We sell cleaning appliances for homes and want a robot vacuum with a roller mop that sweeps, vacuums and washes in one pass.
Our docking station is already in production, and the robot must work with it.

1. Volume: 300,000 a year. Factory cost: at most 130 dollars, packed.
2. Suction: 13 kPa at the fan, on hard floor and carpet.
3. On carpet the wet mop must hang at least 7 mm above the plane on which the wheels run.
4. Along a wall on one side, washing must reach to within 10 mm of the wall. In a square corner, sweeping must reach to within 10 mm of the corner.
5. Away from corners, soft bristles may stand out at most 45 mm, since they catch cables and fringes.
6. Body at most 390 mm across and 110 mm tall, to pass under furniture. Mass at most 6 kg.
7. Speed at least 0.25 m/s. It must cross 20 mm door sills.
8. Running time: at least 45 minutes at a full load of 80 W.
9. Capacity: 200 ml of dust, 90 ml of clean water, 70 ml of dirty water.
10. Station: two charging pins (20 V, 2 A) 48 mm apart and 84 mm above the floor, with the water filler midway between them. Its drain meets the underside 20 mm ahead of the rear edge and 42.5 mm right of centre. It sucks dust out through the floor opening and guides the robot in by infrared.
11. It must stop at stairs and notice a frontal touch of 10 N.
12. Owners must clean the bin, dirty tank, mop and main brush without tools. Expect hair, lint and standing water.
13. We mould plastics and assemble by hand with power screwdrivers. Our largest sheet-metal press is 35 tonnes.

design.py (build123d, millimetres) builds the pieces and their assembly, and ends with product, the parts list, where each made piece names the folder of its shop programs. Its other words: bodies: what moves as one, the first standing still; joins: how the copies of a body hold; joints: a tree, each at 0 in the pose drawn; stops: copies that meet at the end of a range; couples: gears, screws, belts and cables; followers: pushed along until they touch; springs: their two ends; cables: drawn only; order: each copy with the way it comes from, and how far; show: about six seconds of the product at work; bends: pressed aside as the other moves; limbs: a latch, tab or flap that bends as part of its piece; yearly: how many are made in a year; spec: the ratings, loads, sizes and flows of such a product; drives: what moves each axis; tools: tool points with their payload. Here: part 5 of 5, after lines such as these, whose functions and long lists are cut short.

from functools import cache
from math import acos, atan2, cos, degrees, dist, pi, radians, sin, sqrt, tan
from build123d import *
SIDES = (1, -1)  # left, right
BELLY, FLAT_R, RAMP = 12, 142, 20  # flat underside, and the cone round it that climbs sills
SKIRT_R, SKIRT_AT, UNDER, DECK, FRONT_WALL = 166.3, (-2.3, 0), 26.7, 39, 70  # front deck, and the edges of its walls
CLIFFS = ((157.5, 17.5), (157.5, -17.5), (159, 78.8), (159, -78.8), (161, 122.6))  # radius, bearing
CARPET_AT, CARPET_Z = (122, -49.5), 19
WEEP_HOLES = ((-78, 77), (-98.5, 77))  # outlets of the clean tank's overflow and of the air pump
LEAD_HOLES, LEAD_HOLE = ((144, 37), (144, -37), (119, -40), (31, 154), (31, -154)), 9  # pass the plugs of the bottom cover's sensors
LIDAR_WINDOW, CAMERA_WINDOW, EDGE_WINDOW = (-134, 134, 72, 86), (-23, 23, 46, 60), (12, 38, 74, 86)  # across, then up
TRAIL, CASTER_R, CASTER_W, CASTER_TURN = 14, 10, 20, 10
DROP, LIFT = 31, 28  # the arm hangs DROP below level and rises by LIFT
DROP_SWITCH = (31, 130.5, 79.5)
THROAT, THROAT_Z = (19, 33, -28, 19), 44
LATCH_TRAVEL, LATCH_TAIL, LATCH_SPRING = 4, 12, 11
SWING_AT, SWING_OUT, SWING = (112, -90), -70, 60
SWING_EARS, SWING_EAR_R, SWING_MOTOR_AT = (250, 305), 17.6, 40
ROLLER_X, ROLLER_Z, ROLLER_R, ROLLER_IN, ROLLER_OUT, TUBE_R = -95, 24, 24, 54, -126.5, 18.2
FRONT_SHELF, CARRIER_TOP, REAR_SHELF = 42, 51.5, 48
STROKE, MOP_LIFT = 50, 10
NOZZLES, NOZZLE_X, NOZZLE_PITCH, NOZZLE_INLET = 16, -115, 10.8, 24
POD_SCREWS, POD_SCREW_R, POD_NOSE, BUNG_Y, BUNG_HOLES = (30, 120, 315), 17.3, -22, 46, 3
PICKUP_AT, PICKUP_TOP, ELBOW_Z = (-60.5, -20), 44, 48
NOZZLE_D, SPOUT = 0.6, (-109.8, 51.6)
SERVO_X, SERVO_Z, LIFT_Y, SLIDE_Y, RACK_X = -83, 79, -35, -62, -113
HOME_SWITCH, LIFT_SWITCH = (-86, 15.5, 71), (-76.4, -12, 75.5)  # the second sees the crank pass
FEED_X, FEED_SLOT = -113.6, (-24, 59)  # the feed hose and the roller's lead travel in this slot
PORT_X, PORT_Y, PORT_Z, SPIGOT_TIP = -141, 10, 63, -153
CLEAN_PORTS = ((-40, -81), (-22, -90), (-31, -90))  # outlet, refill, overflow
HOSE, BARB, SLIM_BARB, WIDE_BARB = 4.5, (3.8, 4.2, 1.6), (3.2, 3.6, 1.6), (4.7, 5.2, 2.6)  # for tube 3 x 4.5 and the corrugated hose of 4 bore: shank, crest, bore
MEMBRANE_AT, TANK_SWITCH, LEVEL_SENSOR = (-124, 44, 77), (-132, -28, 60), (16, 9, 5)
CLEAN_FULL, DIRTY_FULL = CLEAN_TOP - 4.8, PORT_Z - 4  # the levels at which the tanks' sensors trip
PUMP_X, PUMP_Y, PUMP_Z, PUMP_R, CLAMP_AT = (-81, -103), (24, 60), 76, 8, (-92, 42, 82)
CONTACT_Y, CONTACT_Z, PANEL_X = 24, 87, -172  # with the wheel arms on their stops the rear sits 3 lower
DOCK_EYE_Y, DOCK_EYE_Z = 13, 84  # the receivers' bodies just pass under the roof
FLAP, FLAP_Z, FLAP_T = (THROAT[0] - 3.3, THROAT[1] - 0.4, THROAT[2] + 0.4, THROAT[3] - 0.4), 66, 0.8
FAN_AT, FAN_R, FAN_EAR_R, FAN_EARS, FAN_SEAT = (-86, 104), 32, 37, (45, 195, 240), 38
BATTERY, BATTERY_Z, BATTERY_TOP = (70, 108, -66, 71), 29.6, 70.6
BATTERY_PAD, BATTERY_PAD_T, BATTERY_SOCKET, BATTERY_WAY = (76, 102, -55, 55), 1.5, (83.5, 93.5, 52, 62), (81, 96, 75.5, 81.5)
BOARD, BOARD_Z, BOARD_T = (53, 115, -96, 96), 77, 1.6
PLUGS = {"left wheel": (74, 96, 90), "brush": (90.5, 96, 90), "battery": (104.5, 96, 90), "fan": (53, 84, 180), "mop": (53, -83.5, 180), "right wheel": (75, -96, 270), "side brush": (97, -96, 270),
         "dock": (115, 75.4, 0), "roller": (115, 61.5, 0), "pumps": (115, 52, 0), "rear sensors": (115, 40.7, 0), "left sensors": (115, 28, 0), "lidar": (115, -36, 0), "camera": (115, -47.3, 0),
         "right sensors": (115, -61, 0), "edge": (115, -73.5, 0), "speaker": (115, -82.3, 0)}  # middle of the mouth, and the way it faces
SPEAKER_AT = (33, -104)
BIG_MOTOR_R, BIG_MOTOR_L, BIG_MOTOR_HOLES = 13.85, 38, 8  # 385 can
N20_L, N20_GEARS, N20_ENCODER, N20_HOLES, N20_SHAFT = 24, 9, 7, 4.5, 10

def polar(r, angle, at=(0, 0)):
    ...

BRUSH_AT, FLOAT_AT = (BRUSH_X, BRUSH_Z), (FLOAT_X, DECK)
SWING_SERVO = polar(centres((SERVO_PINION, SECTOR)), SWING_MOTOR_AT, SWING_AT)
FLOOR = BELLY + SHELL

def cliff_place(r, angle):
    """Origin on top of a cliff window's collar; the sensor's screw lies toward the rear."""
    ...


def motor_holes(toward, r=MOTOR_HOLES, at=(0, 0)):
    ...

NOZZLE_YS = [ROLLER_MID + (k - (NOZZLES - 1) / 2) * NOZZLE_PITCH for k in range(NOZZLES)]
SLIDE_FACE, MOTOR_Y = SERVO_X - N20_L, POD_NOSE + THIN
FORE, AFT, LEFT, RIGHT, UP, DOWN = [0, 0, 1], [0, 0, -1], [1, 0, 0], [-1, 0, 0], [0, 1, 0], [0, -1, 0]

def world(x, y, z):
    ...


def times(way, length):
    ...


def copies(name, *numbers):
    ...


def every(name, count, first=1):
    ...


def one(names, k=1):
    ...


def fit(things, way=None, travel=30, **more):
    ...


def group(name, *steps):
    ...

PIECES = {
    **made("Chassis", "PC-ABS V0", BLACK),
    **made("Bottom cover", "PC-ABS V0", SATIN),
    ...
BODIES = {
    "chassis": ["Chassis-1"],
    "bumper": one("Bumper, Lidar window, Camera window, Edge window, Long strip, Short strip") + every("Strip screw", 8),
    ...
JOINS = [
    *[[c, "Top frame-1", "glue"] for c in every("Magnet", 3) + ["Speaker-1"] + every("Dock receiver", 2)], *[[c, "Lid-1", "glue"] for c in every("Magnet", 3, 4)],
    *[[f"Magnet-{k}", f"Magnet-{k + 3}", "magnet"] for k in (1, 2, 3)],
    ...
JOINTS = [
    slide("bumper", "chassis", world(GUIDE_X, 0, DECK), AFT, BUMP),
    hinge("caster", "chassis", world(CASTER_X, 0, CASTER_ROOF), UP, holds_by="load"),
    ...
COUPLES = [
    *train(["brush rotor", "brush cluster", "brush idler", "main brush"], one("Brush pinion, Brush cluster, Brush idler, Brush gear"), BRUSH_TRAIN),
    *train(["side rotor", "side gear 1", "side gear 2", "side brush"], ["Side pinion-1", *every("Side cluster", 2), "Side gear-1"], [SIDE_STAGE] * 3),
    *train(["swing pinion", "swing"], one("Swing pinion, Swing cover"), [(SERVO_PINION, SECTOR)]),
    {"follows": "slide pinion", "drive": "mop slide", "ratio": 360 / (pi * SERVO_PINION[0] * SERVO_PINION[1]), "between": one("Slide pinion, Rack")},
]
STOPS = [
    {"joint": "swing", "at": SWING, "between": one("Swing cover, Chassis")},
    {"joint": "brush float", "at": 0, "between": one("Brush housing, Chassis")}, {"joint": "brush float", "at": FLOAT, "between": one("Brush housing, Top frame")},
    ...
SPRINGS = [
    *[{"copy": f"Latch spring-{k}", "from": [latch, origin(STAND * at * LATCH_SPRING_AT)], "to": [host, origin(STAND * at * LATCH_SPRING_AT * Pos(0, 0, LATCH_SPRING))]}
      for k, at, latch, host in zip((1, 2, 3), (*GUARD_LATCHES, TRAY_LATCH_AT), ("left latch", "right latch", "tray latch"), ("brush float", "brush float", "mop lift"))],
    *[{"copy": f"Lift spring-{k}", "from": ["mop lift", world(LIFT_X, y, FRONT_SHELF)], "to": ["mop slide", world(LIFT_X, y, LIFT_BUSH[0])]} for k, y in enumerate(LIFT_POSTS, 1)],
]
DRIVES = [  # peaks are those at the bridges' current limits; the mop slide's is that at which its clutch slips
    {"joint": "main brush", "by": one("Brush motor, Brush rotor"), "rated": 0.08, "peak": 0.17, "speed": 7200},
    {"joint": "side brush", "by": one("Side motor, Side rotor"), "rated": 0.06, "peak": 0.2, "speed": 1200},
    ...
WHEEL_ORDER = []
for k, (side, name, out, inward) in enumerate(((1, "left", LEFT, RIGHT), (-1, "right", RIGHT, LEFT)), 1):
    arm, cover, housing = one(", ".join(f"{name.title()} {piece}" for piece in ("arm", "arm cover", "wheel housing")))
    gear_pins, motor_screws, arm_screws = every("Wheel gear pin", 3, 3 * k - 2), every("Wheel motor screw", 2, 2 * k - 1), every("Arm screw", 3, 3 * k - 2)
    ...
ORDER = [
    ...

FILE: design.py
    group("brush drive", fit("Gear case-1"), fit(one("Cluster pin, Brush gear pin"), LEFT), fit(one("Hub outer ring, Hub inner ring"), LEFT), fit("@brush motor", RIGHT), fit(every("Brush motor screw", 2), LEFT), fit("Brush cluster-1", LEFT),
          fit("Brush idler-1", LEFT), fit("Brush gear-1", LEFT), fit("@gear cover", LEFT), fit(every("Gear cover screw", 3), LEFT)),
    group("brush head", fit("Brush housing-1"), fit("Bellows-1", UP), fit("@brush", DOWN, 50), fit("@brush drive", LEFT, 60), fit(every("Case screw", 2), UP)),
    group("brush unit", fit("Brush guard-1"), fit(every("Guard pad", 3) + ["Guard lip-1"], DOWN), fit(every("Guard latch", 2), UP), fit(every("Latch spring", 2), UP), fit(every("Guard latch cap", 2), UP),
          fit("@brush head", UP, aside={"Guard latch-1": times(RIGHT, LATCH_TRAVEL), "Guard latch-2": times(LEFT, LATCH_TRAVEL)}), fit("Brush ramp-1", DOWN), fit(every("Ramp screw", 2), DOWN)),
    fit("@brush unit", UP, 90),
    *WHEEL_ORDER,
    # side brush unit
    group("swing clutch", fit("Clutch hub-1"), fit("Clutch ring-1", DOWN), fit("Swing pinion-1", DOWN)),
    fit(one("Swing motor, Swing shaft"), UP), fit(every("Swing motor screw", 2), DOWN), fit("@swing clutch", DOWN),
    group("swing top", fit("Swing cover-1"), fit(one("Side motor, Side rotor"), UP), fit(every("Side motor screw", 2) + ["Side pinion-1"], DOWN)),
    group("swing unit", fit("Swing arm-1"), fit(every("Side gear pin", 2), UP), fit("Side gear-1", UP), fit("Side cluster-2", UP), fit("Side cluster-1", UP), fit("@swing top", UP), fit(every("Swing screw", 2), UP)),
    fit("@swing unit", DOWN, 70),
    # mop
    group("tray", fit("Tray-1"), fit("Tray latch-1", UP), fit("Latch spring-3", UP), fit("Tray latch cap-1", UP), fit("Screen-1", UP)),
    group("pod", fit("Motor pod-1"), fit(one("Roller motor, Roller shaft"), LEFT, 90), fit(every("Roller motor screw", 2) + ["Lip seal-1"], RIGHT), fit("Roller dog-1", RIGHT), fit("Pod bung-1", LEFT)),
    group("carrier", fit("Carrier-1"), fit(one("Nozzle bar, Elbow"), UP), fit(every("Lift post", 2), UP), fit(every("Post screw", 2), DOWN, 45), fit(every("Lift spring", 2), UP, 40), fit("Scraper-1", DOWN),
          fit(every("Scraper screw", 3), DOWN), fit("@tray", path=[times(LEFT, 2.1), times(DOWN, 30)]), fit("@pod", DOWN, 50), fit(every("Pod screw", 3), LEFT)),
    group("lift motor", fit(one("Lift motor, Lift shaft")), fit("Crank-1", FORE)),
    group("slide clutch", fit("Clutch hub-2"), fit("Clutch ring-2", AFT), fit("Slide pinion-1", AFT)),
    group("slide motor", fit(one("Slide motor, Slide shaft")), fit("@slide clutch", AFT)),
    group("carriage", fit("Carriage-1"), fit("Slide bush-1", RIGHT), fit(copies("Slide bush", 2, 3), LEFT), fit(every("Post bush", 2), UP), fit("Switch-8", UP), fit("Switch screw-8", UP), fit("@lift motor", UP),
          fit("@slide motor", UP), fit("Servo cap-1", UP), fit(every("Cap screw", 2), UP), fit(one("Front rod, Rear rod"), LEFT, 170)),
    fit("Rack-1", UP), fit(every("Rack screw", 2), UP), fit("@carriage", UP), fit("@carrier", DOWN, 80), fit("Bridge-1", UP), fit(every("Post screw", 2, 3), UP),
    # air and water
    fit("Cliff window-5", UP), fit("Cliff sensor-5", UP), fit("Cliff screw-5", UP),
    group("clean tank", fit("Clean tank-1"), fit("Clean tank lid-1", UP, 45), fit("Level sensor-1", FORE)), fit("@clean tank", UP, 80),
    fit("Duct-1", UP, 70), fit(every("Duct screw", 2) + one("Riser gasket, Fan gasket"), UP), fit(one("Fan, Impeller"), UP, 50), fit(every("Fan screw", 3), UP),
    fit(one("Water pump, Air pump"), UP), fit("Pump clamp-1", UP), fit("Clamp screw-1", UP), fit("Air membrane-1", UP),
    group("ports", fit("Port block-1"), fit("Level sensor-2", AFT)), fit("@ports", UP, 70), fit(every("Port screw", 2), DOWN),
    # sensors, board and bumper
    fit(every("Switch", 7), UP), fit(every("Switch screw", 7), UP),
    fit(one("Ballast, Camera"), UP), fit(every("Ballast screw", 2) + every("Sensor screw", 2), UP), fit("Heat sink-1", UP), fit("Thermal pad-1", UP),
    group("board", fit("Main board-1"), fit(one("Main switch, Switch knob"), UP)), fit("Lidar-1", UP), fit("@board", UP), fit(every("Lidar screw", 2) + every("Board screw", 5), UP),
    group("bumper", fit("Bumper-1"), fit(one("Lidar window, Camera window"), FORE), fit("Edge window-1", RIGHT), fit(every("Bumper spring", 2), AFT)),
    fit("@bumper", UP, 80), fit(one("Long strip, Short strip"), DOWN), fit(every("Strip screw", 8), DOWN),
    # battery and bottom cover, with the main switch off; the plugs of the cover's sensors go up through the deck to the board, which still lies open
    group("battery", fit("Battery-1"), fit("Battery pad-1", UP)), fit("@battery", DOWN, 70),
    group("caster", fit("Caster body-1"), fit("Caster stem-1", UP), fit("Caster roller-1", DOWN), fit("Caster pin-1", JOINTS[2]["axis"], 35)),
    group("bottom", fit("Bottom cover-1"), fit(every("Cliff window", 4) + ["Carpet sensor-1"], UP), fit(every("Cliff sensor", 4), UP), fit(every("Cliff screw", 4), UP), fit("@caster", DOWN, 40),
          fit("Caster clip-1", [-sin(radians(CASTER_TURN)), 0, -cos(radians(CASTER_TURN))], 10)),
    fit("@bottom", DOWN, 60), fit(every("Cover screw", 8), DOWN),
    # top frame; its leads and its hose are plugged while it is held 60 above its place
    group("top", fit("Top frame-1"), fit(every("Magnet", 3), UP), fit(one("Key, Speaker, Edge sensor"), DOWN), fit(every("Sensor screw", 2, 3), DOWN), fit(every("Contact", 2) + ["Refill valve-1"], AFT),
          fit("Valve nut-1", FORE, 15), fit(every("Dock receiver", 2), FORE, 12)),
    fit("@top", UP, 90), fit(every("Frame screw", 4), UP, 60), fit(every("Frame screw", 2, 5), DOWN, 80),
    # what the user takes out
    group("side brush", fit(every("Tuft", 3)), fit("Side brush-1", UP)),
    fit("@side brush", DOWN), fit("Hub screw-1", DOWN), fit("Brush plug-1", DOWN),
    group("roller end", fit("Roller plug-1"), fit(one("Outer ring, Inner ring"), LEFT), fit("Roller cap-1", RIGHT), fit("Bearing washer-1", LEFT), fit("Bearing screw-1", LEFT), fit("Roller catch-1", RIGHT)),
    group("roller", fit("Roller tube-1"), fit("Pile-1", LEFT, 190), fit("@roller end", RIGHT)), fit("@roller", RIGHT, 220),
    group("tank lid", fit("Dirty tank lid-1"), fit("Tank seal-1", DOWN)),
    group("dirty tank", fit("Dirty tank-1"), fit("Drain valve-1", DOWN), fit("Drain cap-1", DOWN), fit(every("Grommet", 2), FORE), fit("@tank lid", UP)), fit("@dirty tank", AFT, 50),
    group("filter", fit("Filter-1"), fit("Filter seal-1", AFT)), group("bin lid", fit("Bin lid-1"), fit("Bin seal-1", DOWN)),
    group("bin", fit("Bin-1"), fit("Flap-1", UP), fit("@filter", UP), fit("@bin lid", UP)), fit("@bin", UP, 50),
    group("lid", fit("Lid-1"), fit(every("Magnet", 3, 4), DOWN)), fit("@lid", UP),
]


def run(d, colour, *points):
    """A cable or hose through points (x, y, z) of the chassis, or (x, y, z, body)."""
    places = [Vector(*world(*p[:3])) for p in points]
    ways = [(b - a).normalized() for a, b in zip(places, places[1:])]
    headings = [(a + b).normalized() for a, b in zip(ways[:1] + ways, ways + ways[-1:])]
    return {"d": d, "finish": f"{colour} rubber", "through": [[(*p[3:], "chassis")[0], world(*p[:3]), [round(v, 3) for v in way]] for p, way in zip(points, headings)]}


def lead(plug, d, colour, *points):
    x, y, facing = PLUGS[plug]
    return run(d, colour, (x, y, BOARD_Z + BOARD_T + 2), (*polar(4, facing, (x, y)), BOARD_Z + BOARD_T + 2), *points)


def pair(plug, *points, ends):
    """A red and a black wire side by side, each with its own way to its terminal."""
    return [lead(plug, 1.1, colour, *[(x + by, y + by, z + by, *body) for x, y, z, *body in points], *end) for colour, by, end in zip(("red", "black"), (0.4, -0.4), ends)]


def handed(side, *points):
    return [(x, side * y, *rest) for x, y, *rest in points]


def slack(at, r, z0, z1, start, turns=1):
    """A service loop that lies round a point; turns are negative if clockwise."""
    steps = round(abs(turns) * 6)
    return [(*polar(r, start + 360 * turns * k / steps, at), z0 + (z1 - z0) * k / steps) for k in range(steps + 1)]


def riding(body, *points):
    return [(*p, body) for p in points]


def into_cliff_sensor(k):
    return [tuple((cliff_place(*CLIFFS[k]) * Pos(0, y, 10.2)).position) for y in (2, -3.5)]


def rearward(y, z):
    """The lane from the board's front edge, over the ballast and past the bin."""
    return [(128, y - 14, 75), (122, y - 2, z + 2), (104, y, z + 1), (60, y, z), (15, y, z - 1), (-26, y, z - 1)]


def rolling_loop(x, z):
    """The bend over the fan that gives the mop's stroke: it comes back by half of it."""
    r = (x - FEED_X) / 2
    return [(*polar(r, a, (x - r, PUMP_Y[1] + 8 + STROKE / 2)), z) for a in (0, 45, 90, 135, 180)]


TO_PUMPS = (*rearward(86, 66), (-42, 82, 72), (-52, 64, 84))
TO_REAR = (*rearward(97, 66), (-46, 90, 66))
TO_DOCK = ((125, 83, 82), (122, 102, 83), (104, 114, 83), (64, 109, 82), (38, 100, 83), (20, 96, 84), (-28, 94, 84), (-42, 86, 85), (-50, 70, 86), (-62, 56, 87), (-108, 50, 87), (-123, 30, 87.5))

# Rails: VBAT 14.4 V 8 A from the pack through a 10 A fuse and the transistor that the main switch works; with that off, nothing draws on the pack and all drives are dead.
# VIN 20 V 2 A from the rear contacts to the charger; 5 V and 3.3 V, 1.5 A each, from converters that either feeds; VPUMP from VBAT through a resettable fuse of 0.5 A.
# VBAT: a bridge for each motor, limited to 2.2 A (main brush), 1.5 A (wheels), 1 A (roller), 0.6 A (side brush) or 0.33 A (swing, mop slide, mop lift), and the fan's own driver on a plug for 8.5 A.
# The controller reads each bridge's current and stops a motor that jams. It pulses the 12 V motors and pumps down to their voltage. VPUMP: a transistor for each pump.
# 5 V: lidar, camera, speaker amplifier. 3.3 V: processor, controller, two-channel encoders, cliff, carpet, edge and level sensors, dock receivers, and eight optical switches
# (bumper 2, wheel drop 2, home of slide, lift and swing, dirty tank in). A full or missing dirty tank stops the water pump; a full clean tank stops the station's refill.
# Each is reached by the lead of its name in PLUGS. Cliff, bumper and drop signals, and the key, make the controller put all bridges to sleep.
CABLES = [
    *[run(1.8, colour, (104.5 + by, 88, 81), (104.5 + by, 104, 81), (103 + by, 114, 77), (97 + by, 113, 70), (91 + by, 102, 68.5), *[(88.5 + by, y, z) for y, z in ((88, 68), (80, 64), (78.5, 54), (78.5, 37), (84, 29), (92, 25),
          (93, 18), (84, 17), (78, 22.5), (72, 24.5), (BATTERY_SOCKET[3], BATTERY_Z - 2.5))]) for colour, by in (("red", -3), ("white", 0), ("black", 3))],
    *[lead("dock", 1.6, colour, *[(x, y + by, z) for x, y, z in TO_DOCK], *tail, (PANEL_X + 6, by * CONTACT_Y, CONTACT_Z))
      for colour, by, tail in (("red", 1, [(-150, CONTACT_Y, 85)]), ("black", -1, [(-131, 0, 88), (-150, -CONTACT_Y, 85)]))],
    *[lead("dock", 1.5, "white", *[(x, y + 3 * s, z) for x, y, z in TO_DOCK], *tail, (-155, s * DOCK_EYE_Y, 85), (PANEL_X + 9, s * DOCK_EYE_Y, DOCK_EYE_Z)) for s, tail in ((1, []), (-1, [(-135, 2, 88)]))],
    *pair("brush", (88, 107, 77), (77, 105, 71), (66, 94, 62), (52, 82, 56), (34, 72, 50.5), (24, 58, 49), *riding("brush float", (19, 43, 49), (10, 35, 47.5)),
          ends=[[(x, y, z, "brush float") for y in (36.5, 43.5)] for x, z in motor_holes(40, BIG_MOTOR_HOLES, FLOAT_AT)]),
    lead("fan", 3, "black", (39, 83, 78), (28, 81, 70), (15, 80, 66), (-25, 80, 66), (-45, 90, 69), (-60, 101, 73.5), (-70, 104, 74.3)),
    lead("left sensors", 1.5, "yellow", (126, 32, 79), (136, 42, 72), *slack((138, 52), 8, 62, 48, 0, 1.75), (143, 38, 44), (*LEAD_HOLES[0], 37), (147, 34, 33.5), (152, 38, 32.8), *into_cliff_sensor(0)),
    lead("right sensors", 1.5, "yellow", (126, -58, 79), *slack((138, -52), 8, 66, 48, 0, -1.75), (143, -38, 44), (*LEAD_HOLES[1], 37), (147, -34, 33.5), (152, -38, 32.8), *into_cliff_sensor(1)),
    lead("right sensors", 1.5, "white", (124, -60, 74), *slack((121, -54), 6, 66, 50, 0, 2), (124, -45, 47), (*LEAD_HOLES[2], 39), (119, -42, 31), (121, -48, 28), (*CARPET_AT, BELLY + 12)),
    lead("left sensors", 1.5, "white", (129, 36, 80), (132, 64, 78), (128, 92, 74), (112, 108, 66), (99, 107.5, 57), (96, 107.5, 50)),
    lead("right sensors", 1.5, "white", (126, -66, 79), (136, -78, 76), (127, -94, 73), (111, -108, 65), (99, -108, 56), (96, -107.5, 50)),
    lead("right sensors", 1.5, "white", (124, -64, 76), (118, -72, 69), (102, -75, 68), (93, -82, 62), (91.5, -87, 54), (91.5, -87.5, DECK + 6)),
    lead("rear sensors", 1.5, "yellow", *TO_REAR, (-54, 112, 62), (-62, 138, 49), (-74, 143, 38), *into_cliff_sensor(4)),
    lead("rear sensors", 1.5, "white", *TO_REAR, (-54, 70, 80), (-56, 40, 82), (-62, 24, 82), (-70, 18, 81), (-77, HOME_SWITCH[1], 77)),
    lead("rear sensors", 1.5, "white", *TO_REAR, (-64, 69, 58), (-100, 68.5, 58), (-122, 63, 63), (-133, 48, 64), (-134, 20, 62), (-134, -12, 68), (-137, -24, 71), (-141, TANK_SWITCH[1], TANK_SWITCH[2] + 6)),
    lead("rear sensors", 1.5, "white", *TO_REAR, (-64, 69, 56), (-100, 68.5, 56), (-122, 63, 63), (-136, 46, 63), (-141, 28, 60), (-145, 18, 54), (-145, LEVEL_SENSOR[1] / 2, DIRTY_FULL - 5)),
    lead("rear sensors", 1.5, "white", *rearward(97, 66)[:4], (44, 89, 63), (27, 86, 61), (21.5, 79, 55), (21, 70, 52.8), (21, 50, 52.8), (8, 26, 52), (-6, 0, 48), (-10, -12, CLEAN_FULL), (-10, -22, CLEAN_FULL)),
    lead("lidar", 2.4, "black", (126, -33, 80.5), (128, -27, 80), (127, -20, 79.5)),
    lead("camera", 2.4, "black", (128, -44, 77), (138, -36, 67), (148, -29, 57), (153, -21, 53)),
    lead("edge", 2.4, "black", (126, -78, 81), (126, -96, 80), *slack((104, -116), 10, 79, 72, -30, -1), (100, -130, 74), (87, -143, 78), (62, -153, 79.5), (EDGE_WINDOW[1] - 0.5, -157, 79)),
    *pair("speaker", (123, -90, 83), (112, -103, 84), *slack((82, -114), 9, 85, 82, 90, 1), (60, -106, 83), ends=([(SPEAKER_AT[0] + 8, SPEAKER_AT[1] + s * 2, 82)] for s in SIDES)),
    *pair("side brush", (100, -107, 79), (107, -110, 75), (112, -104, 71), ends=([(114.7, -97.5, 64.8, "swing")], [(112, -90, 69, "swing"), (109.3, -82.5, 64.8, "swing")])),
    lead("side brush", 2.4, "black", (102, -108, 80), (114, -108, 78), (126, -97, 73), (134, -86, 66), (*polar(6, SWING_MOTOR_AT - 90, SWING_SERVO), DECK + N20_L + 1.6)),
    *[lead("mop", d, colour, (42, -84, 77), (34, -85, 68), (20, -89, 62), (-8, -93, 62), (-30, -97, 68), (-46, -100, 81), (-52, -114, 84), (-56, -132, 84), (-70, -140, 84), (-86, -130, 83), *riding("mop slide", *tail))
      for d, colour, tail in (
        (2, "red", [(-82, -84, 82), (-80.5, -76, 81), (SERVO_X + 1.6, SLIDE_Y - 6, SERVO_Z)]),
        (2, "black", [(-106, -84, 86), (-112, -70, 87.5), (-112, -56, 87), (-110.5, -48, 82), (SLIDE_FACE - 1.6, LIFT_Y - 6, SERVO_Z)]),
        (1.5, "white", [(-80, -84, 86), (-78, -66, 87), (-78.5, -40, 87), (-77.5, -26, 86), (LIFT_SWITCH[0], -21, LIFT_SWITCH[2] + 6)]))],
    *[wire for x in PUMP_X for wire in pair("pumps", *TO_PUMPS, (-68, 31, 86.5), ends=[[(x + 6, y, 86.5), (x, y, PUMP_Z + PUMP_R)] for y in (29, 26)])],
    *pair("roller", *rearward(89, 66), (-46, 80, 68), (-60, 71, 70), (-74, 71, 70.5), (-81, 80, 73), *rolling_loop(-82, 74), *riding("mop slide", (FEED_X, 68, 74), (FEED_X, 59, 71)),
          *riding("mop lift", (FEED_X, 56, 63), (-111, 55.5, 56.5), (-104, 55.3, 52.8), (-98, 55.5, 52.6), (-95, 56.5, 48), (-95, 57.3, 38)),
          ends=[riding("mop lift", (x, 57, ROLLER_Z + 5), *[(x, y, ROLLER_Z) for y in (54, 51, 42)]) for x in (ROLLER_X + BUNG_HOLES, ROLLER_X - BUNG_HOLES)]),
    # hoses, 3 x 4.5: tank to pump, pump to nozzles, dirty tank to membrane to air pump, its exhaust, refill valve to tank, and the tank's overflow; the last and the exhaust end outside
    run(HOSE, "white", (*CLEAN_PORTS[0], 60.8), (*CLEAN_PORTS[0], 64), (-45, -77, 72), (-46.5, -64, 76), (-46.5, 56, 76), (-51, 74, 76), (-63, 83, 76), (-74, 78, 76), (PUMP_X[0] + 4, 66, PUMP_Z)),
    run(HOSE, "white", (PUMP_X[0] - 4, 66, PUMP_Z), (PUMP_X[0] - 4, 76, 77), *rolling_loop(PUMP_X[0] - 4, 78), *riding("mop slide", (FEED_X, 66, 78), (FEED_X, 55, 76), (FEED_X, 49.5, 69)),
        *riding("mop lift", (FEED_X + 0.2, 47, 61), (-111, 40, 53.3), (SPOUT[0], NOZZLE_INLET + 8, SPOUT[1]))),
    run(HOSE, "white", (PORT_X, -PORT_Y, PORT_Z + 11), (-139.5, -9, 80), (-133, -1, 81), (-129, 14, 79.5), (-125, 26, 78.5), (MEMBRANE_AT[0], MEMBRANE_AT[1] - 10.5, MEMBRANE_AT[2])),
    run(HOSE, "white", (MEMBRANE_AT[0], MEMBRANE_AT[1] + 10.5, MEMBRANE_AT[2]), (-126, 66, 80), (-123, 78, 83.5), (-113, 82, 84), (-104.5, 75, 82), (PUMP_X[1], 66, PUMP_Z + 4)),
    run(HOSE, "white", (PUMP_X[1], 66, PUMP_Z - 4), (-104, 74, 69), (-113, 79, 62), (-121, 76, 50), (-121, 78, 38), (-113, 82, 31), (-102, 80, 29), (*WEEP_HOLES[1], FLOOR + 7)),
    run(HOSE, "white", (PANEL_X + 14, 0, CONTACT_Z), (-152, 1, 86), (-132, 22, 87), (-112, 33, 87), (-66, 33, 87), (-50, 24, 85), (-46.5, 5, 81.5), (-46.5, -64, 81.5), (-40, -82, 80), (-27, -89, 74), (*CLEAN_PORTS[1], 65), (*CLEAN_PORTS[1], 60.8)),
    run(HOSE, "white", (*CLEAN_PORTS[2], 60.8), (-32, -90, 65), (-40, -88, 70), (-46.5, -76, 71), (-46.5, -64, 71), (-46.5, 56, 71), (-48, 68, 66), (-54, 73, 56), (-62, 72, 44), (-70, 73, 34), (-76.5, 76.3, 28), (*WEEP_HOLES[0], FLOOR + 7)),
    run(6, "#1c1b33", *riding("mop lift", (PICKUP_AT[0], PICKUP_AT[1] + 11, ELBOW_Z), (-60, 10, 51)), (-61, 32, 56), (-62, 46, 59), (-63, 53.5, 67), (-63, 48, 77), (-66, 28, 80), (-78, 17, 83), (-100, 15.5, 84), (-125, 14, 85), (-138, 11, 81), (PORT_X, PORT_Y, PORT_Z + 11)),
]
for side, name in ((1, "left"), (-1, "right")):
    CABLES += [
        lead(f"{name} wheel", 2.6, "black", *handed(side, (73, 106, 76), (70, 104, 68), (66, 95, 62), (56, 90, 58), (49, 93, 53.5), (47.6, 97.8, 47.5, f"{name} arm"))),
        lead(f"{name} wheel", 1.5, "white", *handed(side, (68, 112, 82), (60, 123, 82.5), (51, 130, 82.5), (DROP_SWITCH[0] + 14, DROP_SWITCH[1], DROP_SWITCH[2] + 3))),
        lead(f"{name} sensors", 1.5, "yellow", *handed(side, (130, 72, 80), (125, 94, 75), (106, 110, 68), *slack((88, 120), 8, 62, 70, 0, 1), (90, 134, 73), (75, 145, 73), (58, 150, 72), (44, 152, 62), (39, 153, 50), (*LEAD_HOLES[3], 41), (31, 155, 36)), into_cliff_sensor(2 + (side < 0))[1]),
    ]

product = {
    "name": "Robot vacuum with roller mop",
    "yearly": 300000,
    "pieces": PIECES,
    "bodies": BODIES,
    "joins": JOINS,
    "joints": JOINTS,
    "couples": COUPLES,
    "followers": [{"joint": "mop lift", "between": one("Bridge, Crank"), "toward": -1}],
    "stops": STOPS,
    "springs": SPRINGS,
    "limbs": [{"name": "flap", "of": "Flap-1", "box": [[THROAT[0] + 0.6, FLAP[2] - 1, FLAP_Z - 1], [FLAP[1] + 1, FLAP[3] + 1, FLAP_Z + 2]], "at": world(THROAT[0] + 0.6, 0, FLAP_Z + FLAP_T / 2), "axis": RIGHT, "range": [-60, 70]}],
    "bends": [one("Bellows, Bin")],
    "drives": DRIVES,
    "tools": [{"on": "Carrier-1", "at": world(ROLLER_X, ROLLER_OUT, 0), "payload_kg": 0.08}],  # the water in pile and tray
    "cables": CABLES,
    "order": ORDER,
    "show": [
        {"move": {"left arm": LIFT, "right arm": LIFT, "swing": SWING, "lift crank": 180}, "seconds": 1},
        {"move": {"left wheel": 180, "right wheel": 180, "main brush": 720, "side brush": 360, "fan": 1440, "caster roller": 630}, "seconds": 1.5, "steady": True},
        {"move": {"swing": 0, "mop slide": STROKE, "lift crank": 0, "caster": 60}, "seconds": 1.2},
        {"move": {"left wheel": 360, "right wheel": 360, "main brush": 1440, "side brush": 720, "roller": 540, "fan": 2880, "caster roller": 1260}, "seconds": 1.5, "steady": True},
        {"move": {"mop slide": 0, "left arm": 0, "right arm": 0, "caster": 0}, "seconds": 1},
    ],
    "spec": {
        "size": [353, None, 351.5],
        "grams": 5300,
        "volts": 14.4, "watts": 80,
        "flows": [
            {"of": "air", "bar": 0.13, "in": world(26, -4, THROAT_Z - 1), "out": world(FAN_AT[0] - FAN_R, FAN_AT[1] + 6, FAN_SEAT + 9), "open": {"flap": 70}},
            {"of": "water", "bar": 0.3, "in": world(SPOUT[0], NOZZLE_INLET + 5, SPOUT[1]), "out": world(NOZZLE_X, NOZZLE_YS[0], REAR_SHELF - 1.5)},
        ],
    },
}
